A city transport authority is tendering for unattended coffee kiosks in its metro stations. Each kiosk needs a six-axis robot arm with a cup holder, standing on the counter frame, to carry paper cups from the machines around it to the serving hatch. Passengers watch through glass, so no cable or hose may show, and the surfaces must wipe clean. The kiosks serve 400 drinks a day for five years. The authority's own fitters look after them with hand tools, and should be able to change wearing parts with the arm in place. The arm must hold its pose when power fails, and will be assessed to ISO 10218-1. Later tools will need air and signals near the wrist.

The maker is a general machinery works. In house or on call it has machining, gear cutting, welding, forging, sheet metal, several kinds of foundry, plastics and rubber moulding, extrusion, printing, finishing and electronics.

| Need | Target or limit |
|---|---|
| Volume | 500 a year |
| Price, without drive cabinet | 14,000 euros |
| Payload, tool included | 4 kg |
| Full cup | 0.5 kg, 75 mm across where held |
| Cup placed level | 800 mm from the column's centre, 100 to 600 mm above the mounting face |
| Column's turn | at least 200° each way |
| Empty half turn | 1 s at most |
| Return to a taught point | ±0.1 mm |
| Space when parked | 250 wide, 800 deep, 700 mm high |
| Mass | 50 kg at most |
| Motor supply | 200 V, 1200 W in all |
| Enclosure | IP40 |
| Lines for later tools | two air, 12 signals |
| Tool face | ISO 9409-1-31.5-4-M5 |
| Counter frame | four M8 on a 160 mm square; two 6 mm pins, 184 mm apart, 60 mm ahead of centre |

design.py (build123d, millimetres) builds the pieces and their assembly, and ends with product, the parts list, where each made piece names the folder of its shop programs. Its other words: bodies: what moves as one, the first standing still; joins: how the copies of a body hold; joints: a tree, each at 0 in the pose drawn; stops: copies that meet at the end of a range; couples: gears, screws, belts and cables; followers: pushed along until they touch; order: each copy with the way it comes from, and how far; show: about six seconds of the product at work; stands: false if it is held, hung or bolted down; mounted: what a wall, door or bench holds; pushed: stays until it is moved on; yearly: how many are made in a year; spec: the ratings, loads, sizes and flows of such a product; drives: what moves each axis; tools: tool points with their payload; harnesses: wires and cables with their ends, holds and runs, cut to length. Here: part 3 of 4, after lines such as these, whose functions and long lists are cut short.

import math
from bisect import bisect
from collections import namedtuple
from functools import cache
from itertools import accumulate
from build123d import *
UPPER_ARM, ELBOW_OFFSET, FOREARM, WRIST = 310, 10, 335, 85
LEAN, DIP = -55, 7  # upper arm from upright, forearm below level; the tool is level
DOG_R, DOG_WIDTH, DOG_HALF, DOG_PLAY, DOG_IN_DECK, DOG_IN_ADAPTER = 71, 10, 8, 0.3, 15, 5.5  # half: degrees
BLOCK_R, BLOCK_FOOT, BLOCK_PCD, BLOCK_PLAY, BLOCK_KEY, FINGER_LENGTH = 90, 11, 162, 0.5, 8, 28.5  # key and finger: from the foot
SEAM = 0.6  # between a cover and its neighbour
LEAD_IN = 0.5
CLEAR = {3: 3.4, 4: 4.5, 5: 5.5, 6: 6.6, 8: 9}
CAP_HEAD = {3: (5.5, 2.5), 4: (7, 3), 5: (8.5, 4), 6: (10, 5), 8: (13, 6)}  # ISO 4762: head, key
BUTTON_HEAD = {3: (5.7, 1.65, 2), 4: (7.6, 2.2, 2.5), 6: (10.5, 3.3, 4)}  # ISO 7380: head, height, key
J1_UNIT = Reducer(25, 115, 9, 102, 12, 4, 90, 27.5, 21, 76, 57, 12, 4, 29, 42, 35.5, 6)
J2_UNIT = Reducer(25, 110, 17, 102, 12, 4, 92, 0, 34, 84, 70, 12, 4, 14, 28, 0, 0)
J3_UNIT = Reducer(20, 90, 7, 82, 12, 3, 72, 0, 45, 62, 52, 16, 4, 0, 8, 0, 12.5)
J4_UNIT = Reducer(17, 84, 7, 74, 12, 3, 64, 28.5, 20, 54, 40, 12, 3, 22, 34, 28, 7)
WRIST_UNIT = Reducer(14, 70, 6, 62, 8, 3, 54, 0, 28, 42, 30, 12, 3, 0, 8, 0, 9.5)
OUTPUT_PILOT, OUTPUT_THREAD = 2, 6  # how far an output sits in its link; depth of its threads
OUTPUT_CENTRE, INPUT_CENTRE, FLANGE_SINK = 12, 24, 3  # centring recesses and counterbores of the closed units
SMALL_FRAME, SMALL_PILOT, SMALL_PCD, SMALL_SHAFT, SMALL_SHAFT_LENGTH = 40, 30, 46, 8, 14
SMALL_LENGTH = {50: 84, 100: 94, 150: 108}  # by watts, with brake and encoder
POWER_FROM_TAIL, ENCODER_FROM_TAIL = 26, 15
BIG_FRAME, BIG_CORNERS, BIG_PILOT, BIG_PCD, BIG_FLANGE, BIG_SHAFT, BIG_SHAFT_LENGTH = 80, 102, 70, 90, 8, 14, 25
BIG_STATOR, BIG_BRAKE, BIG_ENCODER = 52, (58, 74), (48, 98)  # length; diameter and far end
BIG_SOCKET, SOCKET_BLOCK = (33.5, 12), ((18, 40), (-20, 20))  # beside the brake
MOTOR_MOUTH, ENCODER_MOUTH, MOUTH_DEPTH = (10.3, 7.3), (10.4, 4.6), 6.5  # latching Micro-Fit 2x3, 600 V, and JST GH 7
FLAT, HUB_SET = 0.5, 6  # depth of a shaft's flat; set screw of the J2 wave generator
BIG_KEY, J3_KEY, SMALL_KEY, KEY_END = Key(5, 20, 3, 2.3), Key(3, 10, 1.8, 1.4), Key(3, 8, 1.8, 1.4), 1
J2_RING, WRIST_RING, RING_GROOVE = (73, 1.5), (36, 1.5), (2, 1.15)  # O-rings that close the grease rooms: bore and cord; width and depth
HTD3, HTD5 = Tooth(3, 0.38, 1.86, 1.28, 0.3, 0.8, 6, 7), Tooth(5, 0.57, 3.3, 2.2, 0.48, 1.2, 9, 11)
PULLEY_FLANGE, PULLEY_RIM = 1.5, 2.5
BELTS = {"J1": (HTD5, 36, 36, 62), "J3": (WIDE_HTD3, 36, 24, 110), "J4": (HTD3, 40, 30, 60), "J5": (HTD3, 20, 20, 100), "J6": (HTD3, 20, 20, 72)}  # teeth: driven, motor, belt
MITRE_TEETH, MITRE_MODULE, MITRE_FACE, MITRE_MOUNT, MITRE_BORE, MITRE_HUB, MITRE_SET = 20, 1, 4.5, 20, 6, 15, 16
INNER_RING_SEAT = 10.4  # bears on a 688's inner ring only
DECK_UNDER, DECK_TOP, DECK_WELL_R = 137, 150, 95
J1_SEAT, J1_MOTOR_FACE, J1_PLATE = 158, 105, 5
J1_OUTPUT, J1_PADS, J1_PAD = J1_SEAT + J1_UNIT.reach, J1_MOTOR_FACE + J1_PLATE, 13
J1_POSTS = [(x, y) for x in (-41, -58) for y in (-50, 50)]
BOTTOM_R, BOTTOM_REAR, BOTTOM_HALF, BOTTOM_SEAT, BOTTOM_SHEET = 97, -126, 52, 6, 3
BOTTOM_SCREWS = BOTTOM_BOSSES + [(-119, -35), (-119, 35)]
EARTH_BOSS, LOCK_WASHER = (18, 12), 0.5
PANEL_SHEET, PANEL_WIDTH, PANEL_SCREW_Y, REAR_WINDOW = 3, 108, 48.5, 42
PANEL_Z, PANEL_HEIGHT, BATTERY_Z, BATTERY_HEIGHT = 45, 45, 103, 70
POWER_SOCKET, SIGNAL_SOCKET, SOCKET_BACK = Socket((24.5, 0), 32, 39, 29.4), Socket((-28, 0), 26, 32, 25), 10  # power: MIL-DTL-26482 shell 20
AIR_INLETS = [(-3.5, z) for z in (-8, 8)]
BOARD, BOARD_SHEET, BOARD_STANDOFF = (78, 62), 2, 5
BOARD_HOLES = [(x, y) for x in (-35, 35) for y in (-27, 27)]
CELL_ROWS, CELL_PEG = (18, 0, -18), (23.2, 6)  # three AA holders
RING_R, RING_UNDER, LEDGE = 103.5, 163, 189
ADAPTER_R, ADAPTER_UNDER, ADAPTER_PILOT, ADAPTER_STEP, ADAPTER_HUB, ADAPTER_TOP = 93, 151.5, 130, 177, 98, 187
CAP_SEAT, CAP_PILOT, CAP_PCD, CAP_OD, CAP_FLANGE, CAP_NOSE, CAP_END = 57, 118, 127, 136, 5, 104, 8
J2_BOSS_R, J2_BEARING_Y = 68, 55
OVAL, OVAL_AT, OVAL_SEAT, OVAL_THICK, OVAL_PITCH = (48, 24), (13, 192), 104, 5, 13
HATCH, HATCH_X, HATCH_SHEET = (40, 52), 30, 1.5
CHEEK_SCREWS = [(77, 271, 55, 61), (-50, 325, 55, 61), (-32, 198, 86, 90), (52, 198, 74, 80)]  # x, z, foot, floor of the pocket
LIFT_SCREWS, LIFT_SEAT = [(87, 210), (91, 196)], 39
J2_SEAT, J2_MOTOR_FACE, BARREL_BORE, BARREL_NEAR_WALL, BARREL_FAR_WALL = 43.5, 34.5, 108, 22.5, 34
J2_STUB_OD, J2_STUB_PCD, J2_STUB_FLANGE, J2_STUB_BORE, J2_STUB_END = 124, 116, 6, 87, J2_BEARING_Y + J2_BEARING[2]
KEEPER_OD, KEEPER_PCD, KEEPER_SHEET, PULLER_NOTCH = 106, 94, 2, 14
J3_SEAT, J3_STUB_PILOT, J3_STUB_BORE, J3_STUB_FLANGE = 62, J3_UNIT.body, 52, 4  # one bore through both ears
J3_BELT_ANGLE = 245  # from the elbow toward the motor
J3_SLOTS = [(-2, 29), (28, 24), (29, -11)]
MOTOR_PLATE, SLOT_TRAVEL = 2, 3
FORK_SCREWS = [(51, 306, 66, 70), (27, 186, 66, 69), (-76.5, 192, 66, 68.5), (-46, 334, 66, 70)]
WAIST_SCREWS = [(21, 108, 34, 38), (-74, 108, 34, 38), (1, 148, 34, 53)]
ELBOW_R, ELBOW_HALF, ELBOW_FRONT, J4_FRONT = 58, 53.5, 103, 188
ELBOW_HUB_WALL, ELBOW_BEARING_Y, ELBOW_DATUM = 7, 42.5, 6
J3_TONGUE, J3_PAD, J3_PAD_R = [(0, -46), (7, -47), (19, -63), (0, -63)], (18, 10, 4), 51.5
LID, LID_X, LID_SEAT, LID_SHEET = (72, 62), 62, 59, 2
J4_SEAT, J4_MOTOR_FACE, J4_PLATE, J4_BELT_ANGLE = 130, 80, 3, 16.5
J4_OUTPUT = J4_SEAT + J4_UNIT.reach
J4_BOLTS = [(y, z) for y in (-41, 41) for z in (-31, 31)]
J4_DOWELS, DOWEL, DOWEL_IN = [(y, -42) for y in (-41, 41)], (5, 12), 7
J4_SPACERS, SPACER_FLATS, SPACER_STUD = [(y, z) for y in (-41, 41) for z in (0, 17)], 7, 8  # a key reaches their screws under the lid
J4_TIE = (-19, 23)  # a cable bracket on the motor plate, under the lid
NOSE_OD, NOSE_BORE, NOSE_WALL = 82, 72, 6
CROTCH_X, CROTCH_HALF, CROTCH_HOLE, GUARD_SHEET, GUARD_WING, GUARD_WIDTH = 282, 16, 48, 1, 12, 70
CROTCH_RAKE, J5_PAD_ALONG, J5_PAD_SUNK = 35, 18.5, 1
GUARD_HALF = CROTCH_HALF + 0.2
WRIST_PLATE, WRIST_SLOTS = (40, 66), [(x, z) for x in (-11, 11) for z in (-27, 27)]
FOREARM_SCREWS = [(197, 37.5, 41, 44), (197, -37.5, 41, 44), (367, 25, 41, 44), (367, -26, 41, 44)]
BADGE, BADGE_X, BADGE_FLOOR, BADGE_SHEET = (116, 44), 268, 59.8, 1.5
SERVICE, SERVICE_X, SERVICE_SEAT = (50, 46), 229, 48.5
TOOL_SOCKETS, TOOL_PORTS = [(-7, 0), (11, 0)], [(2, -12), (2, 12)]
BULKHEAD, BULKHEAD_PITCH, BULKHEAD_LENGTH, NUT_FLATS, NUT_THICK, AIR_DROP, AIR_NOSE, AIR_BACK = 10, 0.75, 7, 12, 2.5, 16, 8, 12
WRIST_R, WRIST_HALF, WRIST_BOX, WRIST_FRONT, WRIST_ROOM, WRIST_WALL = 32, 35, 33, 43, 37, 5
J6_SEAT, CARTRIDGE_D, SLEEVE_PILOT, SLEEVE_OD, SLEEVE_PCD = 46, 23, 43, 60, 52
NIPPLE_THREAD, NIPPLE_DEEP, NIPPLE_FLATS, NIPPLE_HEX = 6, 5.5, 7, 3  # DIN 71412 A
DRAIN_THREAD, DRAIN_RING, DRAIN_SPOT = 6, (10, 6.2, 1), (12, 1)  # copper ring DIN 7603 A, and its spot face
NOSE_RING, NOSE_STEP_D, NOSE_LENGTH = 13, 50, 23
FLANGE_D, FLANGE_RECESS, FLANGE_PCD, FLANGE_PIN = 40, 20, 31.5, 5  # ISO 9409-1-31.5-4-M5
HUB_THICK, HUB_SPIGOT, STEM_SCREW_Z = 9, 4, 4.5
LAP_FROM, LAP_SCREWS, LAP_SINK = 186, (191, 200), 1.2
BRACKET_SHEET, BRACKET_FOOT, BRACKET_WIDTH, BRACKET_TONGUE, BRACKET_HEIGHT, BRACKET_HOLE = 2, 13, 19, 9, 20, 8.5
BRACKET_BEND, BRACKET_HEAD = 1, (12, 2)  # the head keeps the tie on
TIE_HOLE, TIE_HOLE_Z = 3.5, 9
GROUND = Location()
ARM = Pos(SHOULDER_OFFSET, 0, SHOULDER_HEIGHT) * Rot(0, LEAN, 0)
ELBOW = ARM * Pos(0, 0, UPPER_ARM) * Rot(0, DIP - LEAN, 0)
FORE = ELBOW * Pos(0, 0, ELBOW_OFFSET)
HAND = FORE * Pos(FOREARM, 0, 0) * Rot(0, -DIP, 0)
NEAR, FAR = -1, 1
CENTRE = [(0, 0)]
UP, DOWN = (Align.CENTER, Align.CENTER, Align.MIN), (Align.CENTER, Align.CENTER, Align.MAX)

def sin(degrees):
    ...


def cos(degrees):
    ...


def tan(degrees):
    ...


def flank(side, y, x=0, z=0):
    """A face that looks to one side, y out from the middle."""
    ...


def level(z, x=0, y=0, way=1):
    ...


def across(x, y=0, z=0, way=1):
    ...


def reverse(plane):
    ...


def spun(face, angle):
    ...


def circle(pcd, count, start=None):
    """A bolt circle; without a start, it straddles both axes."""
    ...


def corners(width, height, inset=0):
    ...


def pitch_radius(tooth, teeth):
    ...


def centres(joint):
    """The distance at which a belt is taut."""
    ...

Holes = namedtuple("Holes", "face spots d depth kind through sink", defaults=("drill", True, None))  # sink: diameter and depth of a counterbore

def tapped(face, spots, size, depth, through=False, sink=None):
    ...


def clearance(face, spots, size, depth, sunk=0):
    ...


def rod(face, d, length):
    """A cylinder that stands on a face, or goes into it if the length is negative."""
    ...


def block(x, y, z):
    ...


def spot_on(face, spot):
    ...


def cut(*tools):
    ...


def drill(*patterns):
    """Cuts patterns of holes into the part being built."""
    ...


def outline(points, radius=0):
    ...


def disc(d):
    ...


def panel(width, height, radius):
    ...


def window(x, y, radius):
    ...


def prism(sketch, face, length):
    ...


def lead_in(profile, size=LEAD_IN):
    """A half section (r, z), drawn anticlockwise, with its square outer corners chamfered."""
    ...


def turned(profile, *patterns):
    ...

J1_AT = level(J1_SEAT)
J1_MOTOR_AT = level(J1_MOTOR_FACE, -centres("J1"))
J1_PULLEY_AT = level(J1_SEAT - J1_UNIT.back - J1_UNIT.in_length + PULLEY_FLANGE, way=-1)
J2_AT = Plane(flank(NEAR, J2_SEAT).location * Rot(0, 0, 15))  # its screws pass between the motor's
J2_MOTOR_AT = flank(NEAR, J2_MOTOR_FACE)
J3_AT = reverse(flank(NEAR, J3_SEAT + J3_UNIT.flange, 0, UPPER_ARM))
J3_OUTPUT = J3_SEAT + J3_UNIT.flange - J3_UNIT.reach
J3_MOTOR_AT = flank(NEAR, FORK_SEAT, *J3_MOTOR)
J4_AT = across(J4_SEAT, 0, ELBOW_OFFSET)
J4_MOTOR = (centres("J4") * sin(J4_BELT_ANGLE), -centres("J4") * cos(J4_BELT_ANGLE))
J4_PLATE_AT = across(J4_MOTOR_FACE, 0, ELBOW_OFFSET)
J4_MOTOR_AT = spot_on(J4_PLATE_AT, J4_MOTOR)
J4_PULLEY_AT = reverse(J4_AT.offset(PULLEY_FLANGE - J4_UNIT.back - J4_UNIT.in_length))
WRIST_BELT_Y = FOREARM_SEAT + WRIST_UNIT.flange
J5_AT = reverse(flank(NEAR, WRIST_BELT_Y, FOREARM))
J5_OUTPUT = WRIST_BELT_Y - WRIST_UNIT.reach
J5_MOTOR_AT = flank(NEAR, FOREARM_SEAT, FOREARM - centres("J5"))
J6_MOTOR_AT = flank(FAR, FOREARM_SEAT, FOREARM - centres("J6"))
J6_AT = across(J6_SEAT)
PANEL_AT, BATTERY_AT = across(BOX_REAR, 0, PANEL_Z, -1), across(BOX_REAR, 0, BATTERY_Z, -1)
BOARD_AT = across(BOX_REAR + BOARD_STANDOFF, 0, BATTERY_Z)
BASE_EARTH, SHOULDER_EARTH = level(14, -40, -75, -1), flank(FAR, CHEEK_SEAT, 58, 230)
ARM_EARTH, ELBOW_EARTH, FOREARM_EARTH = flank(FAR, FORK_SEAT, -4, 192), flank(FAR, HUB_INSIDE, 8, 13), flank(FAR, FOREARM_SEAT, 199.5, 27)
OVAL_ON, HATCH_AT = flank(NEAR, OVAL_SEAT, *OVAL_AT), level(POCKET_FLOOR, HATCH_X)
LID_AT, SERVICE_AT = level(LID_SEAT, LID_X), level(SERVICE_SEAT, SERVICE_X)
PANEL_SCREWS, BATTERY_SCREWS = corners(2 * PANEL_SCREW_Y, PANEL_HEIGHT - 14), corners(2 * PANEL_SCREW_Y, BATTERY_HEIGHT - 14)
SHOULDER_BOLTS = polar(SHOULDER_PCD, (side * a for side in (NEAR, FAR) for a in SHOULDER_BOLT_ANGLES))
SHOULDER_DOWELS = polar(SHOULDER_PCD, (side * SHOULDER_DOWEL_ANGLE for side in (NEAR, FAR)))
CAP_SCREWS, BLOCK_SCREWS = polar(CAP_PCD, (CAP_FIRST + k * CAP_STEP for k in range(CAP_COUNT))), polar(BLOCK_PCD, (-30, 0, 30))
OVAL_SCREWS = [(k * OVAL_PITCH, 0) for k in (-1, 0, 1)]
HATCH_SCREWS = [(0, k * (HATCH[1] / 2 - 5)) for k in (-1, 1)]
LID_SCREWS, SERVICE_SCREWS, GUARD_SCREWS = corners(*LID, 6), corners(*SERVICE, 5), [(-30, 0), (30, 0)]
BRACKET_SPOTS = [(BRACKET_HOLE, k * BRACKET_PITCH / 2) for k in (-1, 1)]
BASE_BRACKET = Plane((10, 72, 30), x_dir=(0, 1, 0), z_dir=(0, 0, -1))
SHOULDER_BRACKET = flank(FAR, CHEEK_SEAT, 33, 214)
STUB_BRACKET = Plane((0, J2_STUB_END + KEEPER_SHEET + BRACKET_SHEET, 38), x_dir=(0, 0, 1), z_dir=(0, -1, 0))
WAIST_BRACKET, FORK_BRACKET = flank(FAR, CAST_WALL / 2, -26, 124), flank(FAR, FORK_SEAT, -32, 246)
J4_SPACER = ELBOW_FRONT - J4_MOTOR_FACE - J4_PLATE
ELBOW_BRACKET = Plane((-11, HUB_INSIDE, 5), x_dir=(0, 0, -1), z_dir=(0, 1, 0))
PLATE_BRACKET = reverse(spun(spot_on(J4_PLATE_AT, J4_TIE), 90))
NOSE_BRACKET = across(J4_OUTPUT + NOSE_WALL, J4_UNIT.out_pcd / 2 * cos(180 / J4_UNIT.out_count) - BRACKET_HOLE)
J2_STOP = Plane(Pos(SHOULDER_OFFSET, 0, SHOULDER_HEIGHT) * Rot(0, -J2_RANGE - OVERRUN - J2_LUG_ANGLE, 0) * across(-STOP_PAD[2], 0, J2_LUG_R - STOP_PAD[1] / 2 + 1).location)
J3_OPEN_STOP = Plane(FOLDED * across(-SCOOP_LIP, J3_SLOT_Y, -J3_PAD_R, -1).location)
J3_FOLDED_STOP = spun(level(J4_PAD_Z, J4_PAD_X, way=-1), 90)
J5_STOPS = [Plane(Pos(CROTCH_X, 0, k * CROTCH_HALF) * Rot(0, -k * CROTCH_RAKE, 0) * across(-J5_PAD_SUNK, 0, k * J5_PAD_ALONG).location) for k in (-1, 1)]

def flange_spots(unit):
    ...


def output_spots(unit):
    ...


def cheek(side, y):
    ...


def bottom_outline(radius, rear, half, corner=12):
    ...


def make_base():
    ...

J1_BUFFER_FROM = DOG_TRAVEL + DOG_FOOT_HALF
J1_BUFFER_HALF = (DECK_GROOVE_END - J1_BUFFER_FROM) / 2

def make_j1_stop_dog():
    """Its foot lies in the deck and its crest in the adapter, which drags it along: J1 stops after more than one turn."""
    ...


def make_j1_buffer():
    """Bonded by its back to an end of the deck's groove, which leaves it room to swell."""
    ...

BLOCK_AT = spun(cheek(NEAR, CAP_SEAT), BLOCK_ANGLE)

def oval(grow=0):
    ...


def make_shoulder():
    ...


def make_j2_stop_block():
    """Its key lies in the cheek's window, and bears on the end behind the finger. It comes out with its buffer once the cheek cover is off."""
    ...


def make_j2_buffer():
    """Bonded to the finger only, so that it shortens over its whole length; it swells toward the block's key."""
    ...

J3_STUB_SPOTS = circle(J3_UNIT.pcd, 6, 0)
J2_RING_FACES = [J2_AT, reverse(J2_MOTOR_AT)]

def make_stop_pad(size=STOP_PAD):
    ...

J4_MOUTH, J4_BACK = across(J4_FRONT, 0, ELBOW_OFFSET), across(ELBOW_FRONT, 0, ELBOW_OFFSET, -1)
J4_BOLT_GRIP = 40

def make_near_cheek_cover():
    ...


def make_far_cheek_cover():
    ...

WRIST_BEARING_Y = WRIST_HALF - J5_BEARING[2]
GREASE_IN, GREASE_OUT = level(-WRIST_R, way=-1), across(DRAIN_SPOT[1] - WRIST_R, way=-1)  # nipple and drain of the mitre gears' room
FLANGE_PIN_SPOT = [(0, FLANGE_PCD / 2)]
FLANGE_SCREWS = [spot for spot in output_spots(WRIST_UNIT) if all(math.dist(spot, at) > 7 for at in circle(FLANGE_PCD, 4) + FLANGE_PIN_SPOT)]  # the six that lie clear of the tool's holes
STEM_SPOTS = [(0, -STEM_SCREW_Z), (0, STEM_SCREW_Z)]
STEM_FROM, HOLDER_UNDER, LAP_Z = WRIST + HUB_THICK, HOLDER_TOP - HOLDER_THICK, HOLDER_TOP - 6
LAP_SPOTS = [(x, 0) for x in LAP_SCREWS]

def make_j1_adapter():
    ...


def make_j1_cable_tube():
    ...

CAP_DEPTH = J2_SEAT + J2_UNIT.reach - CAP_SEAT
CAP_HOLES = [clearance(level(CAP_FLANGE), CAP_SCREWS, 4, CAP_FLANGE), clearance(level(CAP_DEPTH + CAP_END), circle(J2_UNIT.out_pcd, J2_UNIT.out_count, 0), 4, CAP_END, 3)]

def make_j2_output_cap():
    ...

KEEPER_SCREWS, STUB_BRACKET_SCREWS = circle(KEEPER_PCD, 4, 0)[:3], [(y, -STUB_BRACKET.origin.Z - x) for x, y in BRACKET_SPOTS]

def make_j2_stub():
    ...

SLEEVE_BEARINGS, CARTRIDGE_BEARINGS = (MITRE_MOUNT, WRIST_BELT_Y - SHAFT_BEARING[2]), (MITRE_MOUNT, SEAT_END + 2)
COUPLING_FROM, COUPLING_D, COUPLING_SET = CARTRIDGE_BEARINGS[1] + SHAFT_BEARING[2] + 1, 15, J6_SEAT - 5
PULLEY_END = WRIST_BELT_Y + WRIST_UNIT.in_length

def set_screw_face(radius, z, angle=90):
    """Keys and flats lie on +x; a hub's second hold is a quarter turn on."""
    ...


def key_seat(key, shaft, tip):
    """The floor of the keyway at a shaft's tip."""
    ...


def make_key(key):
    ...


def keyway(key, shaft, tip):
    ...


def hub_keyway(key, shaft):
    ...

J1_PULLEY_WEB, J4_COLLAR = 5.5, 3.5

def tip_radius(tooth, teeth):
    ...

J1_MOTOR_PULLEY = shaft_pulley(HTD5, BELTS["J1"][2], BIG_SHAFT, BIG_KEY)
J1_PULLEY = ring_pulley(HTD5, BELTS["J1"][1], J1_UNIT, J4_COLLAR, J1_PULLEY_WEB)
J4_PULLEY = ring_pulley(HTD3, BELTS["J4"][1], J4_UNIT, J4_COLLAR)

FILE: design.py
def groove_form(tooth, teeth):
    """Half a groove on +x: its bottom, where that arc runs into the tip's rounding, and where this meets the rim."""
    rim, r = tip_radius(tooth, teeth), tooth.groove / 2
    low, high = rim - tooth.depth + r, rim - tooth.tip
    angle = math.acos((low ** 2 + high ** 2 - (r + tooth.tip) ** 2) / (2 * low * high))
    way, centre = Vector(math.cos(angle), math.sin(angle)), Vector(low, 0)
    return Vector(low - r, 0), centre + (way * high - centre).normalized() * r, way * rim


def toothed(pulley):
    bottom, side, mouth = groove_form(pulley.tooth, pulley.teeth)
    with BuildSketch() as groove:
        with BuildLine():
            root = TangentArc(bottom, side, tangent=(0, 1))
            TangentArc(side, mouth, tangent=root % 1)
            Polyline(mouth, (mouth.X + 1, mouth.Y), (mouth.X + 1, 0))
            mirror(about=Plane.XZ)
        make_face()
    with BuildPart() as part:
        add(turned(pulley.profile))
        cut(*(prism(groove.sketch, spun(level(pulley.collar), 360 * (k + 0.5) / pulley.teeth), pulley.tooth.face) for k in range(pulley.teeth)))
        if pulley.keyway:
            cut(pulley.keyway)
        drill(pulley.holes)
    return part.part


def make_j1_pulley():
    return toothed(J1_PULLEY)


def make_j4_pulley():
    return toothed(J4_PULLEY)


# ---------------------------------------------------------------- plates
Plate = namedtuple("Plate", "edge thick rounds slots taps", defaults=((), (), ()))  # rounds, taps: (size, spots); slots: (width, angle, spots)
SMALL_SPOTS = circle(SMALL_PCD, 2, 45)


def shifted(spots, by):
    return [(x + by[0], y + by[1]) for x, y in spots]


def motor_holes(at=(0, 0)):
    return [(SMALL_PILOT + 0.2, [at]), (CLEAR[3], shifted(SMALL_SPOTS, at))]


J1_MOTOR = (J1_MOTOR_AT.origin.X, 0)
J1_MOTOR_PLATE = Plate(outline([(-107, -41), (-67, -41), (-67, -58), (-24, -58), (-24, 58), (-67, 58), (-67, 41), (-107, 41)], 5), J1_PLATE,
                       [(BIG_PILOT + 0.2, [J1_MOTOR])], [(CLEAR[6], 0, J1_POSTS)], [(5, shifted(circle(BIG_PCD, 4), J1_MOTOR))])
J3_MOTOR_PLATE = Plate(outline([(-20, -21), (36, -21), (36, 32), (-8, 37), (-20, 19)], 4), MOTOR_PLATE, motor_holes(), [(CLEAR[3], J3_BELT_ANGLE, J3_SLOTS)])
J4_MOTOR_PLATE = Plate(outline([(-46, -8), (-32, -21), (-11, -56.5), (29, -54), (33, -17), (46, -8), (46, 23), (27, 23), (27, -2), (9, -17.5), (-6, -20), (-27, -10),
                                (-27, 11), (-9, 25), (-9, 36), (-29, 36), (-32, 23), (-46, 23)], 3), J4_PLATE, motor_holes(J4_MOTOR), [(CLEAR[4], 90 + J4_BELT_ANGLE, J4_SPACERS)],
                       [(3, shifted([spot[::-1] for spot in BRACKET_SPOTS], J4_TIE))])  # open behind the driven pulley, for the belt
WRIST_MOTOR_PLATE = Plate(panel(*WRIST_PLATE, 5), MOTOR_PLATE, motor_holes(), [(CLEAR[3], 0, WRIST_SLOTS)])

BOTTOM_PLATE = Plate(bottom_outline(BOTTOM_R - 1, BOTTOM_REAR + 1, BOTTOM_HALF - 1), BOTTOM_SHEET, [(CLEAR[4], BOTTOM_SCREWS)])
SOCKET_SCREWS = [spot for socket in (POWER_SOCKET, SIGNAL_SOCKET) for spot in shifted(corners(socket.pitch, socket.pitch), socket.at)]
CONNECTOR_PANEL = Plate(panel(PANEL_WIDTH, PANEL_HEIGHT, 4), PANEL_SHEET,
                        [(CLEAR[4], PANEL_SCREWS), *((socket.shell + 0.4, [socket.at]) for socket in (POWER_SOCKET, SIGNAL_SOCKET)), (BULKHEAD + 0.3, AIR_INLETS)], (), [(3, SOCKET_SCREWS)])
BATTERY_COVER = Plate(panel(PANEL_WIDTH, BATTERY_HEIGHT, 4), PANEL_SHEET, [(CLEAR[4], BATTERY_SCREWS)], (), [(3, BOARD_HOLES)])
J2_BEARING_KEEPER = Plate(disc(KEEPER_OD), KEEPER_SHEET, [(J2_STUB_BORE - 1, [(0, 0)]), (CLEAR[3], KEEPER_SCREWS + STUB_BRACKET_SCREWS)])
POCKET_HATCH = Plate(panel(*HATCH, 6), HATCH_SHEET, [(CLEAR[3], HATCH_SCREWS)])
ELBOW_LID = Plate(panel(*LID, 8), LID_SHEET, [(CLEAR[3], LID_SCREWS)])
SERVICE_PLATE = Plate(panel(*SERVICE, 5), LID_SHEET, [(CLEAR[3], SERVICE_SCREWS), (BULKHEAD + 0.3, TOOL_SOCKETS + TOOL_PORTS)])


def plate_taps(plate):
    return [tapped(level(plate.thick), spots, size, plate.thick, True) for size, spots in plate.taps]


def blank(plate):
    with BuildSketch() as sketch:
        add(plate.edge)
        for d, spots in plate.rounds:
            with Locations(*spots):
                Circle(d / 2, mode=Mode.SUBTRACT)
        for width, angle, spots in plate.slots:
            with Locations(*spots):
                SlotCenterToCenter(SLOT_TRAVEL, width, rotation=angle, mode=Mode.SUBTRACT)
    return sketch.sketch


def flat_piece(plate):
    with BuildPart() as part:
        extrude(blank(plate), plate.thick)
        if plate.taps:
            drill(*plate_taps(plate))
    return part.part


def make_j1_motor_plate():
    return flat_piece(J1_MOTOR_PLATE)


def make_j3_motor_plate():
    return flat_piece(J3_MOTOR_PLATE)


def make_j4_motor_plate():
    return flat_piece(J4_MOTOR_PLATE)


def make_wrist_motor_plate():
    return flat_piece(WRIST_MOTOR_PLATE)


def make_bottom_plate():
    return flat_piece(BOTTOM_PLATE)


def make_connector_panel():
    return flat_piece(CONNECTOR_PANEL)


def make_battery_cover():
    return flat_piece(BATTERY_COVER)


def make_j2_bearing_keeper():
    return flat_piece(J2_BEARING_KEEPER)


def make_pocket_hatch():
    return flat_piece(POCKET_HATCH)


def make_elbow_lid():
    return flat_piece(ELBOW_LID)


def make_service_plate():
    return flat_piece(SERVICE_PLATE)


def make_battery_board():
    return flat_piece(Plate(panel(*BOARD, 0), BOARD_SHEET, [(3.2, BOARD_HOLES), (2.6, [(k * CELL_PEG[0], y - k * CELL_PEG[1]) for y in CELL_ROWS for k in (-1, 1)])]))


def make_oval_plaque():
    with BuildPart() as plaque:
        with BuildSketch():
            SlotOverall(BADGE[0] - SEAM, BADGE[1] - SEAM)
        extrude(amount=BADGE_SHEET)
    return plaque.part


OVAL_HOLES = [clearance(level(OVAL_THICK), OVAL_SCREWS, 4, OVAL_THICK, OVAL_THICK / 2)]


def make_oval_block():
    with BuildPart() as part:
        extrude(oval(), OVAL_THICK)
        drill(*OVAL_HOLES)
    return part.part


def make_cable_bracket():
    t = BRACKET_SHEET
    with BuildPart() as bracket:
        with BuildSketch(Plane.XZ) as side:
            add(outline([(0, 0), (BRACKET_FOOT, 0), (BRACKET_FOOT, t), (t, t), (t, BRACKET_HEIGHT), (0, BRACKET_HEIGHT)]))
            fillet(side.vertices().sort_by_distance((t, t, 0))[0], BRACKET_BEND)
            fillet(side.vertices().sort_by_distance((0, 0, 0))[0], BRACKET_BEND + t)
        extrude(amount=BRACKET_WIDTH / 2, both=True)
        for width, top in ((BRACKET_TONGUE, BRACKET_HEIGHT - BRACKET_HEAD[1]), (BRACKET_HEAD[0], BRACKET_HEIGHT)):
            cut(*(block((-1, BRACKET_BEND + t + 1), (k * width / 2, k * BRACKET_WIDTH), (-1, top)) for k in (-1, 1)))
        drill(clearance(level(t), BRACKET_SPOTS, 3, t), Holes(across(t, 0, TIE_HOLE_Z), [(0, 0)], TIE_HOLE, t))
    return bracket.part


def make_wrist_guard():
    t, bend = GUARD_SHEET, CROTCH_RAKE
    inner = [(0, GUARD_HALF), (-GUARD_WING * sin(bend), GUARD_HALF + GUARD_WING * cos(bend))]
    outer = [(inner[1][0] + t * cos(bend), inner[1][1] + t * sin(bend)), (t, inner[0][1] + t * tan(bend / 2))]
    with BuildPart() as guard:
        with BuildSketch(Plane.XZ) as side:
            add(outline(inner + outer + [(x, -z) for x, z in (inner + outer)[::-1]]))
            fillet(side.vertices().filter_by_position(Axis.X, -0.01, 0.01), t)
            fillet(side.vertices().filter_by_position(Axis.X, t - 0.01, t + 0.01), 2 * t)
        extrude(amount=GUARD_WIDTH / 2, both=True)
        drill(clearance(across(t), GUARD_SCREWS, 3, t))
    return guard.part


# ---------------------------------------------------------------- bought parts
def gear_zone(unit):
    """Radius, start and end of a strain wave unit's mesh; its fine teeth are drawn smooth."""
    end = unit.reach - OUTPUT_THREAD - 3
    return unit.size * 1.27, end - unit.size * 0.4, end


def make_reducer_housing(unit):
    """Flange, outer race and the hat-shaped flexspline."""
    mesh, start, end = gear_zone(unit)
    low, top, body, race = -unit.back, unit.reach - 3, unit.body / 2, unit.out_d / 2 + 0.1
    hole = mesh - 0.8 if unit is J2_UNIT else (unit.bore + 6 if unit.bore else unit.in_d) / 2 + 0.1
    under = [(hole, low), (body, low), (body, 0)] if unit.back else [(hole, 0)] if unit.bore else [(hole, 2), (INPUT_CENTRE / 2, 2), (INPUT_CENTRE / 2, 0)]
    floor = [] if unit is J2_UNIT else [(mesh - 0.8, low + 6), (hole, low + 6)]
    bevel = body - race - 2
    profile = [*under, (unit.od / 2, 0), (unit.od / 2, unit.flange), (body, unit.flange), (body, top - bevel), (body - bevel, top), (race, top), (race, start - 0.2), (mesh + 1, start - 0.2),
               (mesh + 1, low + 6), (mesh, low + 6), (mesh, end), (mesh - 0.8, end), *floor]
    return turned(profile, clearance(level(0, way=-1), flange_spots(unit), unit.screw, unit.flange, 0 if unit.bore else FLANGE_SINK))


def make_reducer_output(unit):
    """Circular spline, inner race and output face."""
    mesh, start, end = gear_zone(unit)
    hole = unit.bore / 2 + 3.1
    middle = [(hole, unit.reach), (hole, end + 1)] if unit.back else [(OUTPUT_CENTRE / 2, unit.reach), (OUTPUT_CENTRE / 2, unit.reach - 3), (0, unit.reach - 3), (0, end + 1)]
    return turned([(mesh + 0.1, start), (unit.out_d / 2, start), (unit.out_d / 2, unit.reach - LEAD_IN), (unit.out_d / 2 - LEAD_IN, unit.reach), *middle, (mesh + 0.1, end + 1)],
                  Holes(level(unit.reach), output_spots(unit), unit.out_screw, OUTPUT_THREAD))


def make_reducer_input(unit, key=None):
    """The wave generator on its shaft or hub."""
    mesh, start, end = gear_zone(unit)
    low, r, hole = -unit.back - unit.in_length, unit.in_d / 2, unit.bore / 2
    cam = [(mesh - 0.9, start), (mesh - 0.9, end)]
    with BuildPart() as part:
        if unit.back:
            add(turned([(hole, low), (r - LEAD_IN, low), (r, low + LEAD_IN), (r, -unit.back - 0.2), (hole + 3, -unit.back - 0.2), (hole + 3, start), *cam, (hole + 3, end), (hole + 3, unit.reach - 1), (hole, unit.reach - 1)],
                       Holes(level(low, way=-1), circle(unit.in_pcd, 6), 3, 5.5)))
        elif unit.bore:
            add(turned([(hole, low), (r, low), (r, start), *cam, (hole, end)], Holes(set_screw_face(r, HUB_SET), CENTRE, 5, r)))
            cut(hub_keyway(key, unit.bore))
        else:
            add(turned([(0, low), (r, low), (r, 6.2), (r + 3, 6.2), (r + 3, start), *cam, (0, end)]))
            cut(keyway(key, unit.in_d, low))
    return part.part


def make_small_motor(watts):
    length = SMALL_LENGTH[watts]
    with BuildPart() as motor:
        with BuildSketch() as frame:
            Rectangle(SMALL_FRAME, SMALL_FRAME)
            chamfer(frame.vertices(), 4)
        extrude(amount=-length)
        chamfer(motor.faces().sort_by(Axis.Z)[0].edges(), 1.5)
        Cylinder(SMALL_PILOT / 2, MOTOR_PLATE, align=UP)
        for z in (-6, 52 - length, 20 - length):  # joints of flange, stator, brake and encoder
            with BuildSketch(level(z)):
                Rectangle(SMALL_FRAME + 2, SMALL_FRAME - 9)
                Rectangle(SMALL_FRAME - 9, SMALL_FRAME + 2)
                Rectangle(SMALL_FRAME - 1, SMALL_FRAME - 1, mode=Mode.SUBTRACT)
            extrude(amount=0.6, mode=Mode.SUBTRACT)
        drill(Holes(Plane.XY, SMALL_SPOTS, 3, 7), Holes(level(MOTOR_PLATE), [(0, 0)], SMALL_SHAFT + 0.1, 32.1))
        for z, size in ((POWER_FROM_TAIL, MOTOR_MOUTH), (ENCODER_FROM_TAIL, ENCODER_MOUTH)):
            cut(prism(panel(*size, 0), flank(NEAR, SMALL_FRAME / 2, 0, z - length), -MOUTH_DEPTH))
    return motor.part


def make_flat_motor():
    with BuildPart() as motor:
        with BuildSketch():
            Rectangle(BIG_FRAME, BIG_FRAME)
            Circle(BIG_CORNERS / 2, mode=Mode.INTERSECT)
        extrude(amount=-BIG_STATOR)
        with BuildSketch(level(-BIG_FLANGE)):
            with PolarLocations(BIG_CORNERS / 2, 4, 45):
                SlotOverall(23, 11)
        extrude(amount=-BIG_STATOR, mode=Mode.SUBTRACT)
        for d, length in (BIG_BRAKE, BIG_ENCODER):
            Cylinder(d / 2, length, align=DOWN)
        fillet(motor.faces().sort_by(Axis.Z)[0].edges(), 4)
        Cylinder(BIG_PILOT / 2, 3, align=UP)
        drill(clearance(Plane.XY, circle(BIG_PCD, 4), 5, BIG_FLANGE), Holes(level(3), [(0, 0)], BIG_SHAFT + 0.1, 33.1))
        add(prism(window(*SOCKET_BLOCK, 2), level(-BIG_STATOR), BIG_STATOR - BIG_BRAKE[1]))
        for k, size in ((1, MOTOR_MOUTH), (-1, ENCODER_MOUTH)):
            cut(prism(panel(*size[::-1], 0), level(-BIG_BRAKE[1], BIG_SOCKET[0], k * BIG_SOCKET[1]), MOUTH_DEPTH))
    return motor.part


def make_motor_shaft(key, d, length):
    with BuildPart() as shaft:
        add(turned(lead_in([(0, -30), (d / 2, -30), (d / 2, length), (0, length)])))
        cut(keyway(key, d, length))
    return shaft.part


def make_belt(joint):
    """Round the driven pulley at the origin and the motor's on +x."""
    tooth, driven, motor, teeth = BELTS[joint]
    r1, r2, span = pitch_radius(tooth, driven), pitch_radius(tooth, motor), centres(joint)
    a = math.asin((r1 - r2) / span)
    wrap, run = r1 * (math.pi / 2 + a), span * math.cos(a)

    def point(s, h):
        if s < 0 or s > teeth * tooth.pitch / 2:
            x, y, _ = point(-s if s < 0 else teeth * tooth.pitch - s, h)
            return x, -y, 0
        if s < wrap:
            return -(r1 + h) * math.cos(s / r1), (r1 + h) * math.sin(s / r1), 0
        if s < wrap + run:
            return (r1 + h) * math.sin(a) + (s - wrap) * math.cos(a), (r1 + h) * math.cos(a) - (s - wrap) * math.sin(a), 0
        turn = a + (s - wrap - run) / r2
        return span + (r2 + h) * math.sin(turn), (r2 + h) * math.cos(turn), 0

    form = [(-0.33, 0), (-0.26, 0.26), (-0.1, 0.39), (0.1, 0.39), (0.26, 0.26), (0.33, 0)]  # the round tooth, in pitches
    inside = [point((k + 0.5 + u) * tooth.pitch, 0.02 - tooth.land - v * tooth.pitch) for k in range(teeth) for u, v in form]
    back = [point(s, tooth.back) for s in (-wrap, 0, wrap, wrap + run, teeth * tooth.pitch / 2, -wrap - run)]
    with BuildPart() as belt:
        with BuildLine() as line:
            ThreePointArc(*back[:3])
            Line(*back[2:4])
            ThreePointArc(*back[3:])
            Line(back[-1], back[0])
        add(Solid.extrude(Pos(Z=-tooth.belt / 2) * Face(line.wire(), [Wire.make_polygon(inside)]), (0, 0, tooth.belt)))
    return belt.part


MITRE_SCREWS = [set_screw_face(MITRE_HUB / 2, MITRE_SET, angle) for angle in (0, 90)]


def make_mitre_gear():
    """The cones' apex is the origin; the teeth are involutes on the back cone."""
    r, m = MITRE_TEETH * MITRE_MODULE / 2, MITRE_MODULE
    cone = r / sin(45)
    toe, base = 1 - MITRE_FACE / cone, cone * cos(20)

    def half_width(h):
        roll = math.acos(min(base / (cone + h), 1))
        return (cone + h) * ((math.pi * m / 4 - 0.04) / cone + tan(20) - math.radians(20) - math.tan(roll) + roll)

    def on_back(h, y=0.0):
        return Vector(r + h * cos(45), y, r - h * sin(45))

    heights = [m * h for h in (-1.6, -0.8, -0.4, 0, 0.5, 1)]
    form = [on_back(h, -half_width(h)) for h in heights] + [on_back(h, half_width(h)) for h in heights[::-1]]
    tooth = Solid.make_loft([Wire.make_polygon([p * k for p in form]) for k in (toe, 1)], ruled=True)
    root, hole = on_back(-1.25 * m), MITRE_BORE / 2
    with BuildPart() as gear:
        add(turned([(hole, root.Z * (toe - 0.02)), (root.X * (toe - 0.02), root.Z * (toe - 0.02)), (root.X * 1.02, root.Z * 1.02), (MITRE_HUB / 2, 13), (MITRE_HUB / 2, MITRE_MOUNT - 0.5),
                    (INNER_RING_SEAT / 2, MITRE_MOUNT - 0.5), (INNER_RING_SEAT / 2, MITRE_MOUNT), (hole, MITRE_MOUNT)], *(Holes(face, CENTRE, 3, 5) for face in MITRE_SCREWS)))
        add([Rot(Z=360 * k / MITRE_TEETH) * tooth for k in range(MITRE_TEETH)])
    return gear.part


def make_bearing_ring(size, outer):
    inside, outside, width = size
    race = inside / 2 + (outside - inside) * 0.1625
    r0, r1 = (race + 0.1, outside / 2) if outer else (inside / 2, race)
    return turned(lead_in([(r0, 0), (r1, 0), (r1, width), (r0, width)], 0.3))


def make_screw(kind, size, length):
    r, tip = size / 2, 0.12 * size
    shank = [(0, -length), (r - tip, -length), (r, tip - length), (r, 0)]
    if kind == "Cap":
        (head, key), top = CAP_HEAD[size], size
        crown = [(head / 2, 0), (head / 2, 0.9 * top), (0.45 * head, top)]
    elif kind == "Button":
        head, top, key = BUTTON_HEAD[size]
        crown = [(head / 2, 0), (head / 2, 0.15 * top), (0.4 * head, 0.65 * top), (0.24 * head, top)]
    else:
        crown, top, key = [], 0, size / 2
    with BuildPart() as screw:
        add(turned([*shank, *crown, (0, top)]))
        with BuildSketch(level(top)):
            RegularPolygon(key / 2, 6, major_radius=False)
        extrude(amount=-0.6 * (top or size), mode=Mode.SUBTRACT)
    return screw.part


def make_spacer(outside, hole, length):
    return turned([(hole / 2, 0), (outside / 2, 0), (outside / 2, length), (hole / 2, length)])


def make_motor_spacer():
    with BuildPart() as spacer:
        with BuildSketch():
            RegularPolygon(SPACER_FLATS / 2, 6, major_radius=False)
        extrude(amount=J4_SPACER)
        add(turned(lead_in([(0, -SPACER_STUD), (2, -SPACER_STUD), (2, 1), (0, 1)])))
        drill(Holes(level(J4_SPACER), CENTRE, 4, SPACER_STUD + 1))
    return spacer.part


def make_dowel(d, length):
    return turned(lead_in([(0, 0), (d / 2, 0), (d / 2, length), (0, length)], d / 10))


def make_o_ring(inside, cord):
    with BuildPart() as ring:
        Torus((inside + cord) / 2, cord / 2)
    return ring.part


def make_shaft_seal(shaft, seat, width):
    """Its back is on z = 0; the lip looks to the grease."""
    r, rim, wall = shaft / 2, seat / 2, width / 6
    return turned([(r + wall / 2, 0), (rim, 0), (rim, width), (rim - wall, width), (rim - wall, wall), (r + 1.5 * wall, wall), (r + 1.5 * wall, 5 * wall),
                   (r + wall / 2, 5 * wall), (r, 4.5 * wall), (r, 4 * wall)])


def make_grease_nipple():
    r, foot = NIPPLE_THREAD / 2, NIPPLE_HEX
    with BuildPart() as nipple:
        add(turned([(0, -NIPPLE_DEEP), (r - 0.6, -NIPPLE_DEEP), (r, 0.6 - NIPPLE_DEEP), (r, foot), (2.45, foot + 1.4), (2.45, foot + 2.8), (3.25, foot + 3.8), (3.25, foot + 4.9), (1.6, foot + 7.5), (0, foot + 7.5)]))
        with BuildSketch():
            RegularPolygon(NIPPLE_FLATS / 2, 6, major_radius=False, rotation=30)
        extrude(amount=foot)
        cut(rod(level(foot), 2.5, -foot - NIPPLE_DEEP))
    return nipple.part


def make_panel_socket(size):
    r = size.shell / 2
    with BuildPart() as socket:
        extrude(panel(size.flange, size.flange, 3), 2)
        add(turned([(0, -SOCKET_BACK), (r, -SOCKET_BACK), (r, 16), (r - 2, 16), (r - 2, 5), (0, 5)]))
        drill(clearance(level(2), corners(size.pitch, size.pitch), 3, 2))
    return socket.part


def make_bulkhead(kind):
    """A tool "socket", or a push-in air fitting for 4 mm hose, "union" or "elbow"."""
    r = BULKHEAD / 2
    with BuildPart() as part:
        if kind == "union":
            add(turned([(0, -BULKHEAD_LENGTH), (r, -BULKHEAD_LENGTH), (r, 0), (r + 1.5, 0), (r + 1.5, 2), (r - 0.5, 2), (r - 0.5, 6), (0, 6)]))
            Cylinder(r - 0.4, AIR_BACK, align=DOWN)
            cut(rod(level(6), 4, -6 - AIR_BACK))
        else:  # comes from below with its wires or hose on, and has its nut on top
            under, low = -LID_SHEET, -BULKHEAD_LENGTH if kind == "socket" else -AIR_DROP - 4.5
            add(turned([(0, low), (r - 0.4, low), (r - 0.4, under - 2), (r + 1.5, under - 2), (r + 1.5, under), (r, under), (r, 5), (0, 5)]))
        if kind == "elbow":
            add(rod(across(0, 0, -AIR_DROP, -1), 8, AIR_NOSE))
            cut(rod(across(1, 0, -AIR_DROP, -1), 3, AIR_NOSE + 1), rod(level(5), 4, -7 - AIR_DROP))
        if kind == "socket":
            cut(rod(level(5), 7, -5))
    return part.part


def make_panel_nut():
    with BuildPart() as nut:
        with BuildSketch():
            RegularPolygon(NUT_FLATS / 2, 6, major_radius=False)
            Circle(BULKHEAD / 2, mode=Mode.SUBTRACT)
        extrude(amount=-NUT_THICK)
    return nut.part


# ---------------------------------------------------------------- where things stand in the product
def placed(frame, face, spot=(0, 0)):
    return Plane(frame * spot_on(face, spot).location)


def aimed(face, target):
    """The same face, with x toward another axis."""
    way = target.origin - face.origin
    return Plane(face.origin, x_dir=way - face.z_dir * way.dot(face.z_dir), z_dir=face.z_dir)


def on_flat(face, z, shaft, length, depth=FLAT):
    """Where a set screw of that length stands, with its tip on a shaft's flat."""
    return placed(face.location, set_screw_face(shaft / 2 - depth + length, z, 0))


def on_round(face, z, shaft, length):
    return placed(face.location, set_screw_face(shaft / 2 + length, z))


UNIT = {"J1": placed(GROUND, J1_AT), "J2": placed(ARM, J2_AT), "J3": placed(ARM, J3_AT), "J4": placed(ELBOW, J4_AT), "J5": placed(FORE, J5_AT), "J6": placed(HAND, J6_AT)}
PLATE = {"J3": placed(ARM, J3_MOTOR_AT), "J4": placed(ELBOW, J4_PLATE_AT), "J5": placed(FORE, J5_MOTOR_AT), "J6": placed(FORE, J6_MOTOR_AT)}
MOTOR = {"J1": spun(J1_MOTOR_AT, 180), "J2": placed(ARM, J2_MOTOR_AT), "J3": PLATE["J3"], "J4": spun(placed(ELBOW, J4_MOTOR_AT), 180), "J5": PLATE["J5"], "J6": spun(PLATE["J6"], 180)}
CROSS = placed(FORE, flank(FAR, 0, FOREARM))
INPUT = {**{j: aimed(UNIT[j], MOTOR[j]) for j in ("J1", "J3", "J4", "J5")}, "J2": MOTOR["J2"].offset(J2_SEAT - J2_MOTOR_FACE), "J6": spun(UNIT["J6"], 180 / MITRE_TEETH - DIP)}
SHAFT = {**{j: aimed(MOTOR[j], UNIT[j]) for j in ("J1", "J3", "J4", "J5")}, "J2": MOTOR["J2"], "J6": MOTOR["J6"]}
J6_SHAFT = INPUT["J6"].offset(-J6_SEAT)
DRIVEN = {"J1": aimed(J1_PULLEY_AT, MOTOR["J1"]), "J3": INPUT["J3"].offset(-J3_UNIT.in_length), "J4": aimed(placed(ELBOW, J4_PULLEY_AT), MOTOR["J4"]), "J5": reverse(INPUT["J5"]), "J6": CROSS.offset(WRIST_BELT_Y)}
BELT = {j: aimed(face, MOTOR[j]).offset((J4_COLLAR if j in ("J1", "J4") else PULLEY_FLANGE) + BELTS[j][0].face / 2) for j, face in DRIVEN.items()}
DRIVER = {j: Plane(spot_on(face, (centres(j), 0)).offset(PULLEY_FLANGE + BELTS[j][0].face / 2).origin, x_dir=SHAFT[j].x_dir, z_dir=-face.z_dir) for j, face in BELT.items()}
BRACKETS = {"base": placed(GROUND, BASE_BRACKET), "shoulder": placed(GROUND, SHOULDER_BRACKET), "stub": placed(ARM, STUB_BRACKET),
            "fork": placed(ARM, FORK_BRACKET), "elbow": placed(ELBOW, ELBOW_BRACKET), "nose": placed(FORE, NOSE_BRACKET), "waist": placed(ARM, WAIST_BRACKET), "plate": placed(ELBOW, PLATE_BRACKET)}
EARTHS = {"base": BASE_EARTH, "shoulder": SHOULDER_EARTH, "upper arm": placed(ARM, ARM_EARTH), "elbow": placed(ELBOW, ELBOW_EARTH), "forearm": placed(FORE, FOREARM_EARTH)}
PAD_SEATS = [J2_STOP, placed(ELBOW, J3_FOLDED_STOP), *(placed(FORE, face) for face in J5_STOPS)]
BIG_END, J3_END, SMALL_END = (BIG_KEY, BIG_SHAFT, BIG_SHAFT_LENGTH), (J3_KEY, SMALL_SHAFT, SMALL_SHAFT_LENGTH), (SMALL_KEY, SMALL_SHAFT, SMALL_SHAFT_LENGTH)  # key, shaft, tip
KEYS = {"J1 rotor": (SHAFT["J1"], *BIG_END), "J2 rotor": (SHAFT["J2"], *BIG_END), "J3 rotor": (SHAFT["J3"], *J3_END), **{f"{j} rotor": (SHAFT[j], *SMALL_END) for j in ("J4", "J5", "J6")},
        "J3 input": (INPUT["J3"], J3_KEY, J3_UNIT.in_d, -J3_UNIT.in_length), "J5 input": (INPUT["J5"], SMALL_KEY, WRIST_UNIT.in_d, -WRIST_UNIT.in_length),
        "cross shaft": (CROSS, SMALL_KEY, SMALL_SHAFT, PULLEY_END)}
J2_RINGS, J3_RINGS, J5_RINGS = cheek(FAR, J2_BEARING_Y), placed(ELBOW, flank(FAR, ELBOW_BEARING_Y)), placed(HAND, flank(FAR, WRIST_BEARING_Y))
SMALL_RINGS = [CROSS.offset(z) for z in SLEEVE_BEARINGS] + [J6_SHAFT.offset(z) for z in CARTRIDGE_BEARINGS]
PANEL_FACE, SERVICE_FACE, TOOL_FACE = PANEL_AT.offset(PANEL_SHEET), placed(FORE, SERVICE_AT).offset(LID_SHEET), placed(HAND, across(WRIST))
DOWELLED = [(TOOL_FACE, FLANGE_PIN_SPOT), (placed(ELBOW, J4_BACK), J4_DOWELS), (level(RING_UNDER), SHOULDER_DOWELS)]
PULLEY_SET = {j: PULLEY_FLANGE + tooth.face / 2 for j, (tooth, *_) in BELTS.items()}

# ---------------------------------------------------------------- screws: name, body, kind, size, length, face under the heads, spots
# Cap screws are class 12.9, zinc flake coated, tightened in or on aluminium to 1.2 N m (M3), 2.8 (M4), 5.5 (M5), 9.5 (M6) and 23 (M8).
# Set screws and all screws of drives and tool go in with medium thread locker, which is no join here
FASTENINGS = [
    ("J1 flange", "base", "Cap", 4, 20, J1_AT.offset(J1_UNIT.flange), flange_spots(J1_UNIT)),
    ("J1 pulley", "J1 input", "Cap", 3, 10, DRIVEN["J1"].offset(PULLEY_FLANGE + J1_PULLEY_WEB), circle(J1_UNIT.in_pcd, 6)),
    ("J1 motor", "base", "Cap", 5, 14, reverse(MOTOR["J1"].offset(-BIG_FLANGE)), circle(BIG_PCD, 4)),
    ("J1 driver", "J1 rotor", "Set", 5, 8, on_round(DRIVER["J1"], PULLEY_SET["J1"], BIG_SHAFT, 8), CENTRE),
    ("J1 plate", "base", "Cap", 6, 16, level(J1_MOTOR_FACE, way=-1), J1_POSTS),
    ("J1 output", "shoulder", "Cap", 4, 10, level(ADAPTER_TOP - 3), output_spots(J1_UNIT)),
    ("shoulder", "shoulder", "Cap", 8, 35, level(LEDGE), SHOULDER_BOLTS),
    ("bottom", "base", "Button", 4, 8, level(BOTTOM_SEAT - BOTTOM_SHEET, way=-1), BOTTOM_SCREWS),
    *((f"{body} earth", body, "Button", 4, 6, face.offset(LOCK_WASHER), CENTRE) for body, face in EARTHS.items()),
    ("panel", "base", "Button", 4, 8, PANEL_FACE, PANEL_SCREWS),
    ("sockets", "base", "Button", 3, 5, PANEL_FACE.offset(2), SOCKET_SCREWS),
    ("battery cover", "base", "Button", 4, 8, BATTERY_AT.offset(PANEL_SHEET), BATTERY_SCREWS),
    ("board", "base", "Cap", 3, 10, BOARD_AT.offset(BOARD_SHEET), BOARD_HOLES),
    ("oval", "shoulder", "Button", 4, 8, OVAL_ON.offset(OVAL_THICK / 2), OVAL_SCREWS),
    ("lift", "shoulder", "Cap", 4, 8, flank(NEAR, LIFT_SEAT), LIFT_SCREWS),
    ("hatch", "shoulder", "Button", 3, 6, HATCH_AT.offset(HATCH_SHEET), HATCH_SCREWS),
    ("J2 flange", "upper arm", "Cap", 4, 25, UNIT["J2"].offset(J2_UNIT.flange), flange_spots(J2_UNIT)),
    ("J2 cap", "shoulder", "Cap", 4, 14, cheek(NEAR, CAP_SEAT + CAP_FLANGE), CAP_SCREWS),
    ("J2 stop", "shoulder", "Cap", 6, 20, BLOCK_AT.offset(BLOCK_FOOT), BLOCK_SCREWS),

    ("J2 output", "shoulder", "Cap", 4, 10, cheek(NEAR, CAP_SEAT + CAP_DEPTH + CAP_END - 3), CAP_HOLES[1].spots),
    ("J2 motor", "upper arm", "Cap", 5, 16, reverse(MOTOR["J2"].offset(-BIG_FLANGE)), circle(BIG_PCD, 4)),
    ("J2 hub", "J2 rotor", "Set", 5, 8, on_round(INPUT["J2"], HUB_SET, BIG_SHAFT, 8), CENTRE),
    ("J2 stub", "upper arm", "Cap", 4, 14, placed(ARM, flank(FAR, J2_SEAT + J2_STUB_FLANGE)), circle(J2_STUB_PCD, 8)),
    ("keeper", "upper arm", "Button", 3, 6, placed(ARM, flank(FAR, J2_STUB_END + KEEPER_SHEET)), KEEPER_SCREWS),
    ("J3 flange", "upper arm", "Cap", 3, 10, reverse(UNIT["J3"].offset(FLANGE_SINK)), flange_spots(J3_UNIT)),
    ("J3 output", "elbow", "Cap", 4, 12, reverse(placed(ELBOW, flank(NEAR, J3_OUTPUT - ELBOW_HUB_WALL))), output_spots(J3_UNIT)),
    ("J3 stub", "upper arm", "Button", 4, 10, placed(ARM, flank(FAR, J3_SEAT + J3_STUB_FLANGE, 0, UPPER_ARM)), J3_STUB_SPOTS),
    ("J3 plate", "upper arm", "Button", 3, 6, PLATE["J3"].offset(MOTOR_PLATE), J3_SLOTS),
    ("J4 flange", "elbow", "Cap", 3, 14, UNIT["J4"].offset(J4_UNIT.flange), flange_spots(J4_UNIT)),
    ("J4 pulley", "J4 input", "Cap", 3, 14, DRIVEN["J4"].offset(J4_COLLAR + HTD3.face), circle(J4_UNIT.in_pcd, 6)),
    ("J4 plate", "elbow", "Cap", 4, 10, reverse(PLATE["J4"]), [(y, -z) for y, z in J4_SPACERS]),
    ("J4 housing", "elbow", "Cap", 5, 50, placed(FORE, across(ELBOW_FRONT + J4_BOLT_GRIP)), J4_BOLTS),
    ("J4 output", "forearm", "Cap", 3, 10, placed(FORE, across(J4_OUTPUT + NOSE_WALL)), output_spots(J4_UNIT)[1:-1]),
    ("guard", "forearm", "Button", 3, 5, placed(FORE, across(CROTCH_X + GUARD_SHEET)), GUARD_SCREWS),
    ("J5 flange", "forearm", "Cap", 3, 8, reverse(UNIT["J5"].offset(FLANGE_SINK)), flange_spots(WRIST_UNIT)),
    ("J5 output", "wrist", "Cap", 3, 10, reverse(placed(HAND, flank(NEAR, J5_OUTPUT - WRIST_WALL))), output_spots(WRIST_UNIT)),
    ("sleeve", "forearm", "Cap", 3, 8, CROSS.offset(WRIST_BELT_Y - FLANGE_SINK), circle(SLEEVE_PCD, 4)),
    *((f"{name} {k}", body, "Set", 3, 4, on(face, MITRE_SET, MITRE_BORE, 4), CENTRE)
      for name, body, face in (("cross gear", "cross shaft", CROSS), ("J6 gear", "J6 input", J6_SHAFT)) for k, on in ((1, on_flat), (2, on_round))),
    ("J6 coupling 1", "J6 input", "Set", 3, 5, on_flat(J6_SHAFT, COUPLING_SET, SMALL_SHAFT, 5, SMALL_KEY.in_shaft), CENTRE),  # stands in the keyway
    ("J6 coupling 2", "J6 input", "Set", 3, 4, on_round(J6_SHAFT, COUPLING_SET, SMALL_SHAFT, 4), CENTRE),
    ("grease drain", "wrist", "Button", DRAIN_THREAD, 10, placed(HAND, GREASE_OUT.offset(DRAIN_RING[2])), CENTRE),
    ("J6 flange", "wrist", "Cap", 3, 30, UNIT["J6"].offset(WRIST_UNIT.flange + NOSE_RING), flange_spots(WRIST_UNIT)),
    ("J6 output", "tool", "Cap", 3, 12, TOOL_FACE.offset(-4), FLANGE_SCREWS),
    ("hub", "tool", "Cap", 5, 18, TOOL_FACE.offset(HUB_THICK), circle(FLANGE_PCD, 4)),
    ("stem", "tool", "Cap", 4, 12, reverse(TOOL_FACE.offset(7 - HUB_SPIGOT)), STEM_SPOTS),
    ("holder", "tool", "Button", 3, 10, placed(HAND, level(HOLDER_UNDER + LAP_SINK, way=-1)), LAP_SPOTS),
    ("lid", "elbow", "Button", 3, 6, placed(ELBOW, LID_AT).offset(LID_SHEET), LID_SCREWS),
    ("service", "forearm", "Button", 3, 6, SERVICE_FACE, SERVICE_SCREWS),
    ("base bracket", "base", "Button", 3, 8, BRACKETS["base"].offset(BRACKET_SHEET), BRACKET_SPOTS),
    ("shoulder bracket", "shoulder", "Button", 3, 6, BRACKETS["shoulder"].offset(BRACKET_SHEET), BRACKET_SPOTS),
    ("stub bracket", "upper arm", "Button", 3, 8, reverse(BRACKETS["stub"]), BRACKET_SPOTS),
    ("waist bracket", "upper arm", "Button", 3, 8, BRACKETS["waist"].offset(BRACKET_SHEET), BRACKET_SPOTS),
    ("fork bracket", "upper arm", "Button", 3, 6, BRACKETS["fork"].offset(BRACKET_SHEET), BRACKET_SPOTS),
    ("elbow bracket", "elbow", "Button", 3, 8, BRACKETS["elbow"].offset(BRACKET_SHEET), BRACKET_SPOTS),
    ("plate bracket", "elbow", "Button", 3, 6, BRACKETS["plate"].offset(BRACKET_SHEET), BRACKET_SPOTS),
    ("nose bracket", "forearm", "Cap", 3, 12, BRACKETS["nose"].offset(BRACKET_SHEET), BRACKET_SPOTS),
    *((f"{j} motor", body, "Button", 3, 8, MOTOR[j].offset(J4_PLATE if j == "J4" else MOTOR_PLATE), SMALL_SPOTS) for j, body in (("J3", "upper arm"), ("J4", "elbow"), ("J5", "forearm"), ("J6", "forearm"))),
    *((f"{j} driver", f"{j} rotor", "Set", 3, 3, on_round(DRIVER[j], PULLEY_SET[j], SMALL_SHAFT, 3), CENTRE) for j in ("J3", "J4", "J5", "J6")),
    *((f"{j} pulley", body, "Set", 3, 3, on_round(DRIVEN[j], PULLEY_SET[j], SMALL_SHAFT, 3), CENTRE) for j, body in (("J3", "J3 input"), ("J5", "J5 input"), ("J6", "cross shaft"))),
    *((f"{j} plate", "forearm", "Button", 3, 6, PLATE[j].offset(MOTOR_PLATE), WRIST_SLOTS) for j in ("J5", "J6")),
    *((f"{word} {name} cover", body, "Cap", 3, next(n for n in (8, 10, 12, 25) if n >= floor - foot + 4), placed(frame, flank(side, floor, x, z)), CENTRE)
      for name, body, frame, screws in (("cheek", "shoulder", GROUND, CHEEK_SCREWS), ("fork", "upper arm", ARM, FORK_SCREWS), ("waist", "upper arm", ARM, WAIST_SCREWS), ("forearm", "forearm", FORE, FOREARM_SCREWS))
      for word, side in (("Near", NEAR), ("Far", FAR)) for x, z, foot, floor in screws),
]


def screws(*which):
    screw = make_screw(*which)
    return [spot_on(face, spot).location * screw for _, _, *size, face, spots in FASTENINGS if tuple(size) == which for spot in spots]


def copies(piece, *faces):
    return [face.location * piece for face in faces]


def keys(size):
    return copies(make_key(size), *(placed(shaft.location, key_seat(*end)) for shaft, *end in KEYS.values() if end[0] == size))


if __name__ == "__main__":
    assembly = Compound(children=[
        GROUND * make_base(),  # Base-1
        Pos(Z=BOTTOM_SEAT - BOTTOM_SHEET) * make_bottom_plate(),  # Bottom plate-1
        *copies(make_spacer(8, 4.3, LOCK_WASHER), *EARTHS.values()),  # Earth lock washer
        PANEL_AT.location * make_connector_panel(),  # Connector panel-1
        spot_on(PANEL_FACE, POWER_SOCKET.at).location * make_panel_socket(POWER_SOCKET),  # Power socket-1
        spot_on(PANEL_FACE, SIGNAL_SOCKET.at).location * make_panel_socket(SIGNAL_SOCKET),  # Signal socket-1
        *copies(make_bulkhead("union"), *(spot_on(PANEL_FACE, at) for at in AIR_INLETS)),  # Air inlet
        BATTERY_AT.location * make_battery_cover(),  # Battery cover-1
        BOARD_AT.location * make_battery_board(),  # Battery board-1
        *copies(make_spacer(6, 3.2, BOARD_STANDOFF), *(spot_on(BOARD_AT.offset(-BOARD_STANDOFF), at) for at in BOARD_HOLES)),  # Board spacer
        UNIT["J1"].location * make_reducer_housing(J1_UNIT),  # J1 reducer housing-1
        UNIT["J1"].location * make_reducer_output(J1_UNIT),  # J1 reducer output-1
        INPUT["J1"].location * make_reducer_input(J1_UNIT),  # J1 reducer input-1
        *copies(make_flat_motor(), MOTOR["J1"], MOTOR["J2"]),  # Servo 400 W
        *copies(make_motor_shaft(*BIG_END), SHAFT["J1"], SHAFT["J2"]),  # Servo 400 W shaft
        Pos(Z=J1_MOTOR_FACE) * make_j1_motor_plate(),  # J1 motor plate-1
        DRIVER["J1"].location * toothed(J1_MOTOR_PULLEY),  # J1 motor pulley-1
        DRIVEN["J1"].location * make_j1_pulley(),  # J1 pulley-1
        BELT["J1"].location * make_belt("J1"),  # J1 belt-1
        Pos(Z=J1_OUTPUT) * make_j1_cable_tube(),  # J1 cable tube-1
        Pos(Z=DECK_TOP - DOG_IN_DECK) * make_j1_stop_dog(),  # J1 stop dog-1
        *copies(make_j1_buffer(), *(spun(level(DECK_TOP - DOG_IN_DECK), side * (J1_BUFFER_FROM + J1_BUFFER_HALF)) for side in (NEAR, FAR))),  # J1 buffer
        GROUND * make_j1_adapter(),  # J1 adapter-1
        GROUND * make_shoulder(),  # Shoulder-1
        *copies(make_stop_pad(), *PAD_SEATS),  # Stop pad
        ARM * J3_OPEN_STOP.location * make_stop_pad(J3_PAD),  # J3 slot pad-1
        BLOCK_AT.location * make_j2_stop_block(),  # J2 stop block-1
        BLOCK_AT.offset(-FINGER_LENGTH).location * make_j2_buffer(),  # J2 buffer-1
        OVAL_ON.location * make_oval_block(),  # Oval block-1
        HATCH_AT.location * make_pocket_hatch(),  # Pocket hatch-1
        GROUND * make_near_cheek_cover(),  # Near cheek cover-1
        GROUND * make_far_cheek_cover(),  # Far cheek cover-1
        cheek(NEAR, CAP_SEAT).location * make_j2_output_cap(),  # J2 output cap-1
        UNIT["J2"].location * make_reducer_housing(J2_UNIT),  # J2 reducer housing-1
        spun(cheek(NEAR, J2_SEAT), 15).location * make_reducer_output(J2_UNIT),  # J2 reducer output-1
        INPUT["J2"].location * make_reducer_input(J2_UNIT, BIG_KEY),  # J2 reducer input-1
        *copies(make_o_ring(*J2_RING), *(placed(ARM, face.offset(-RING_GROOVE[1] / 2)) for face in J2_RING_FACES)),  # J2 O-ring
        ARM * flank(FAR, 0).location * make_j2_stub(),  # J2 stub-1
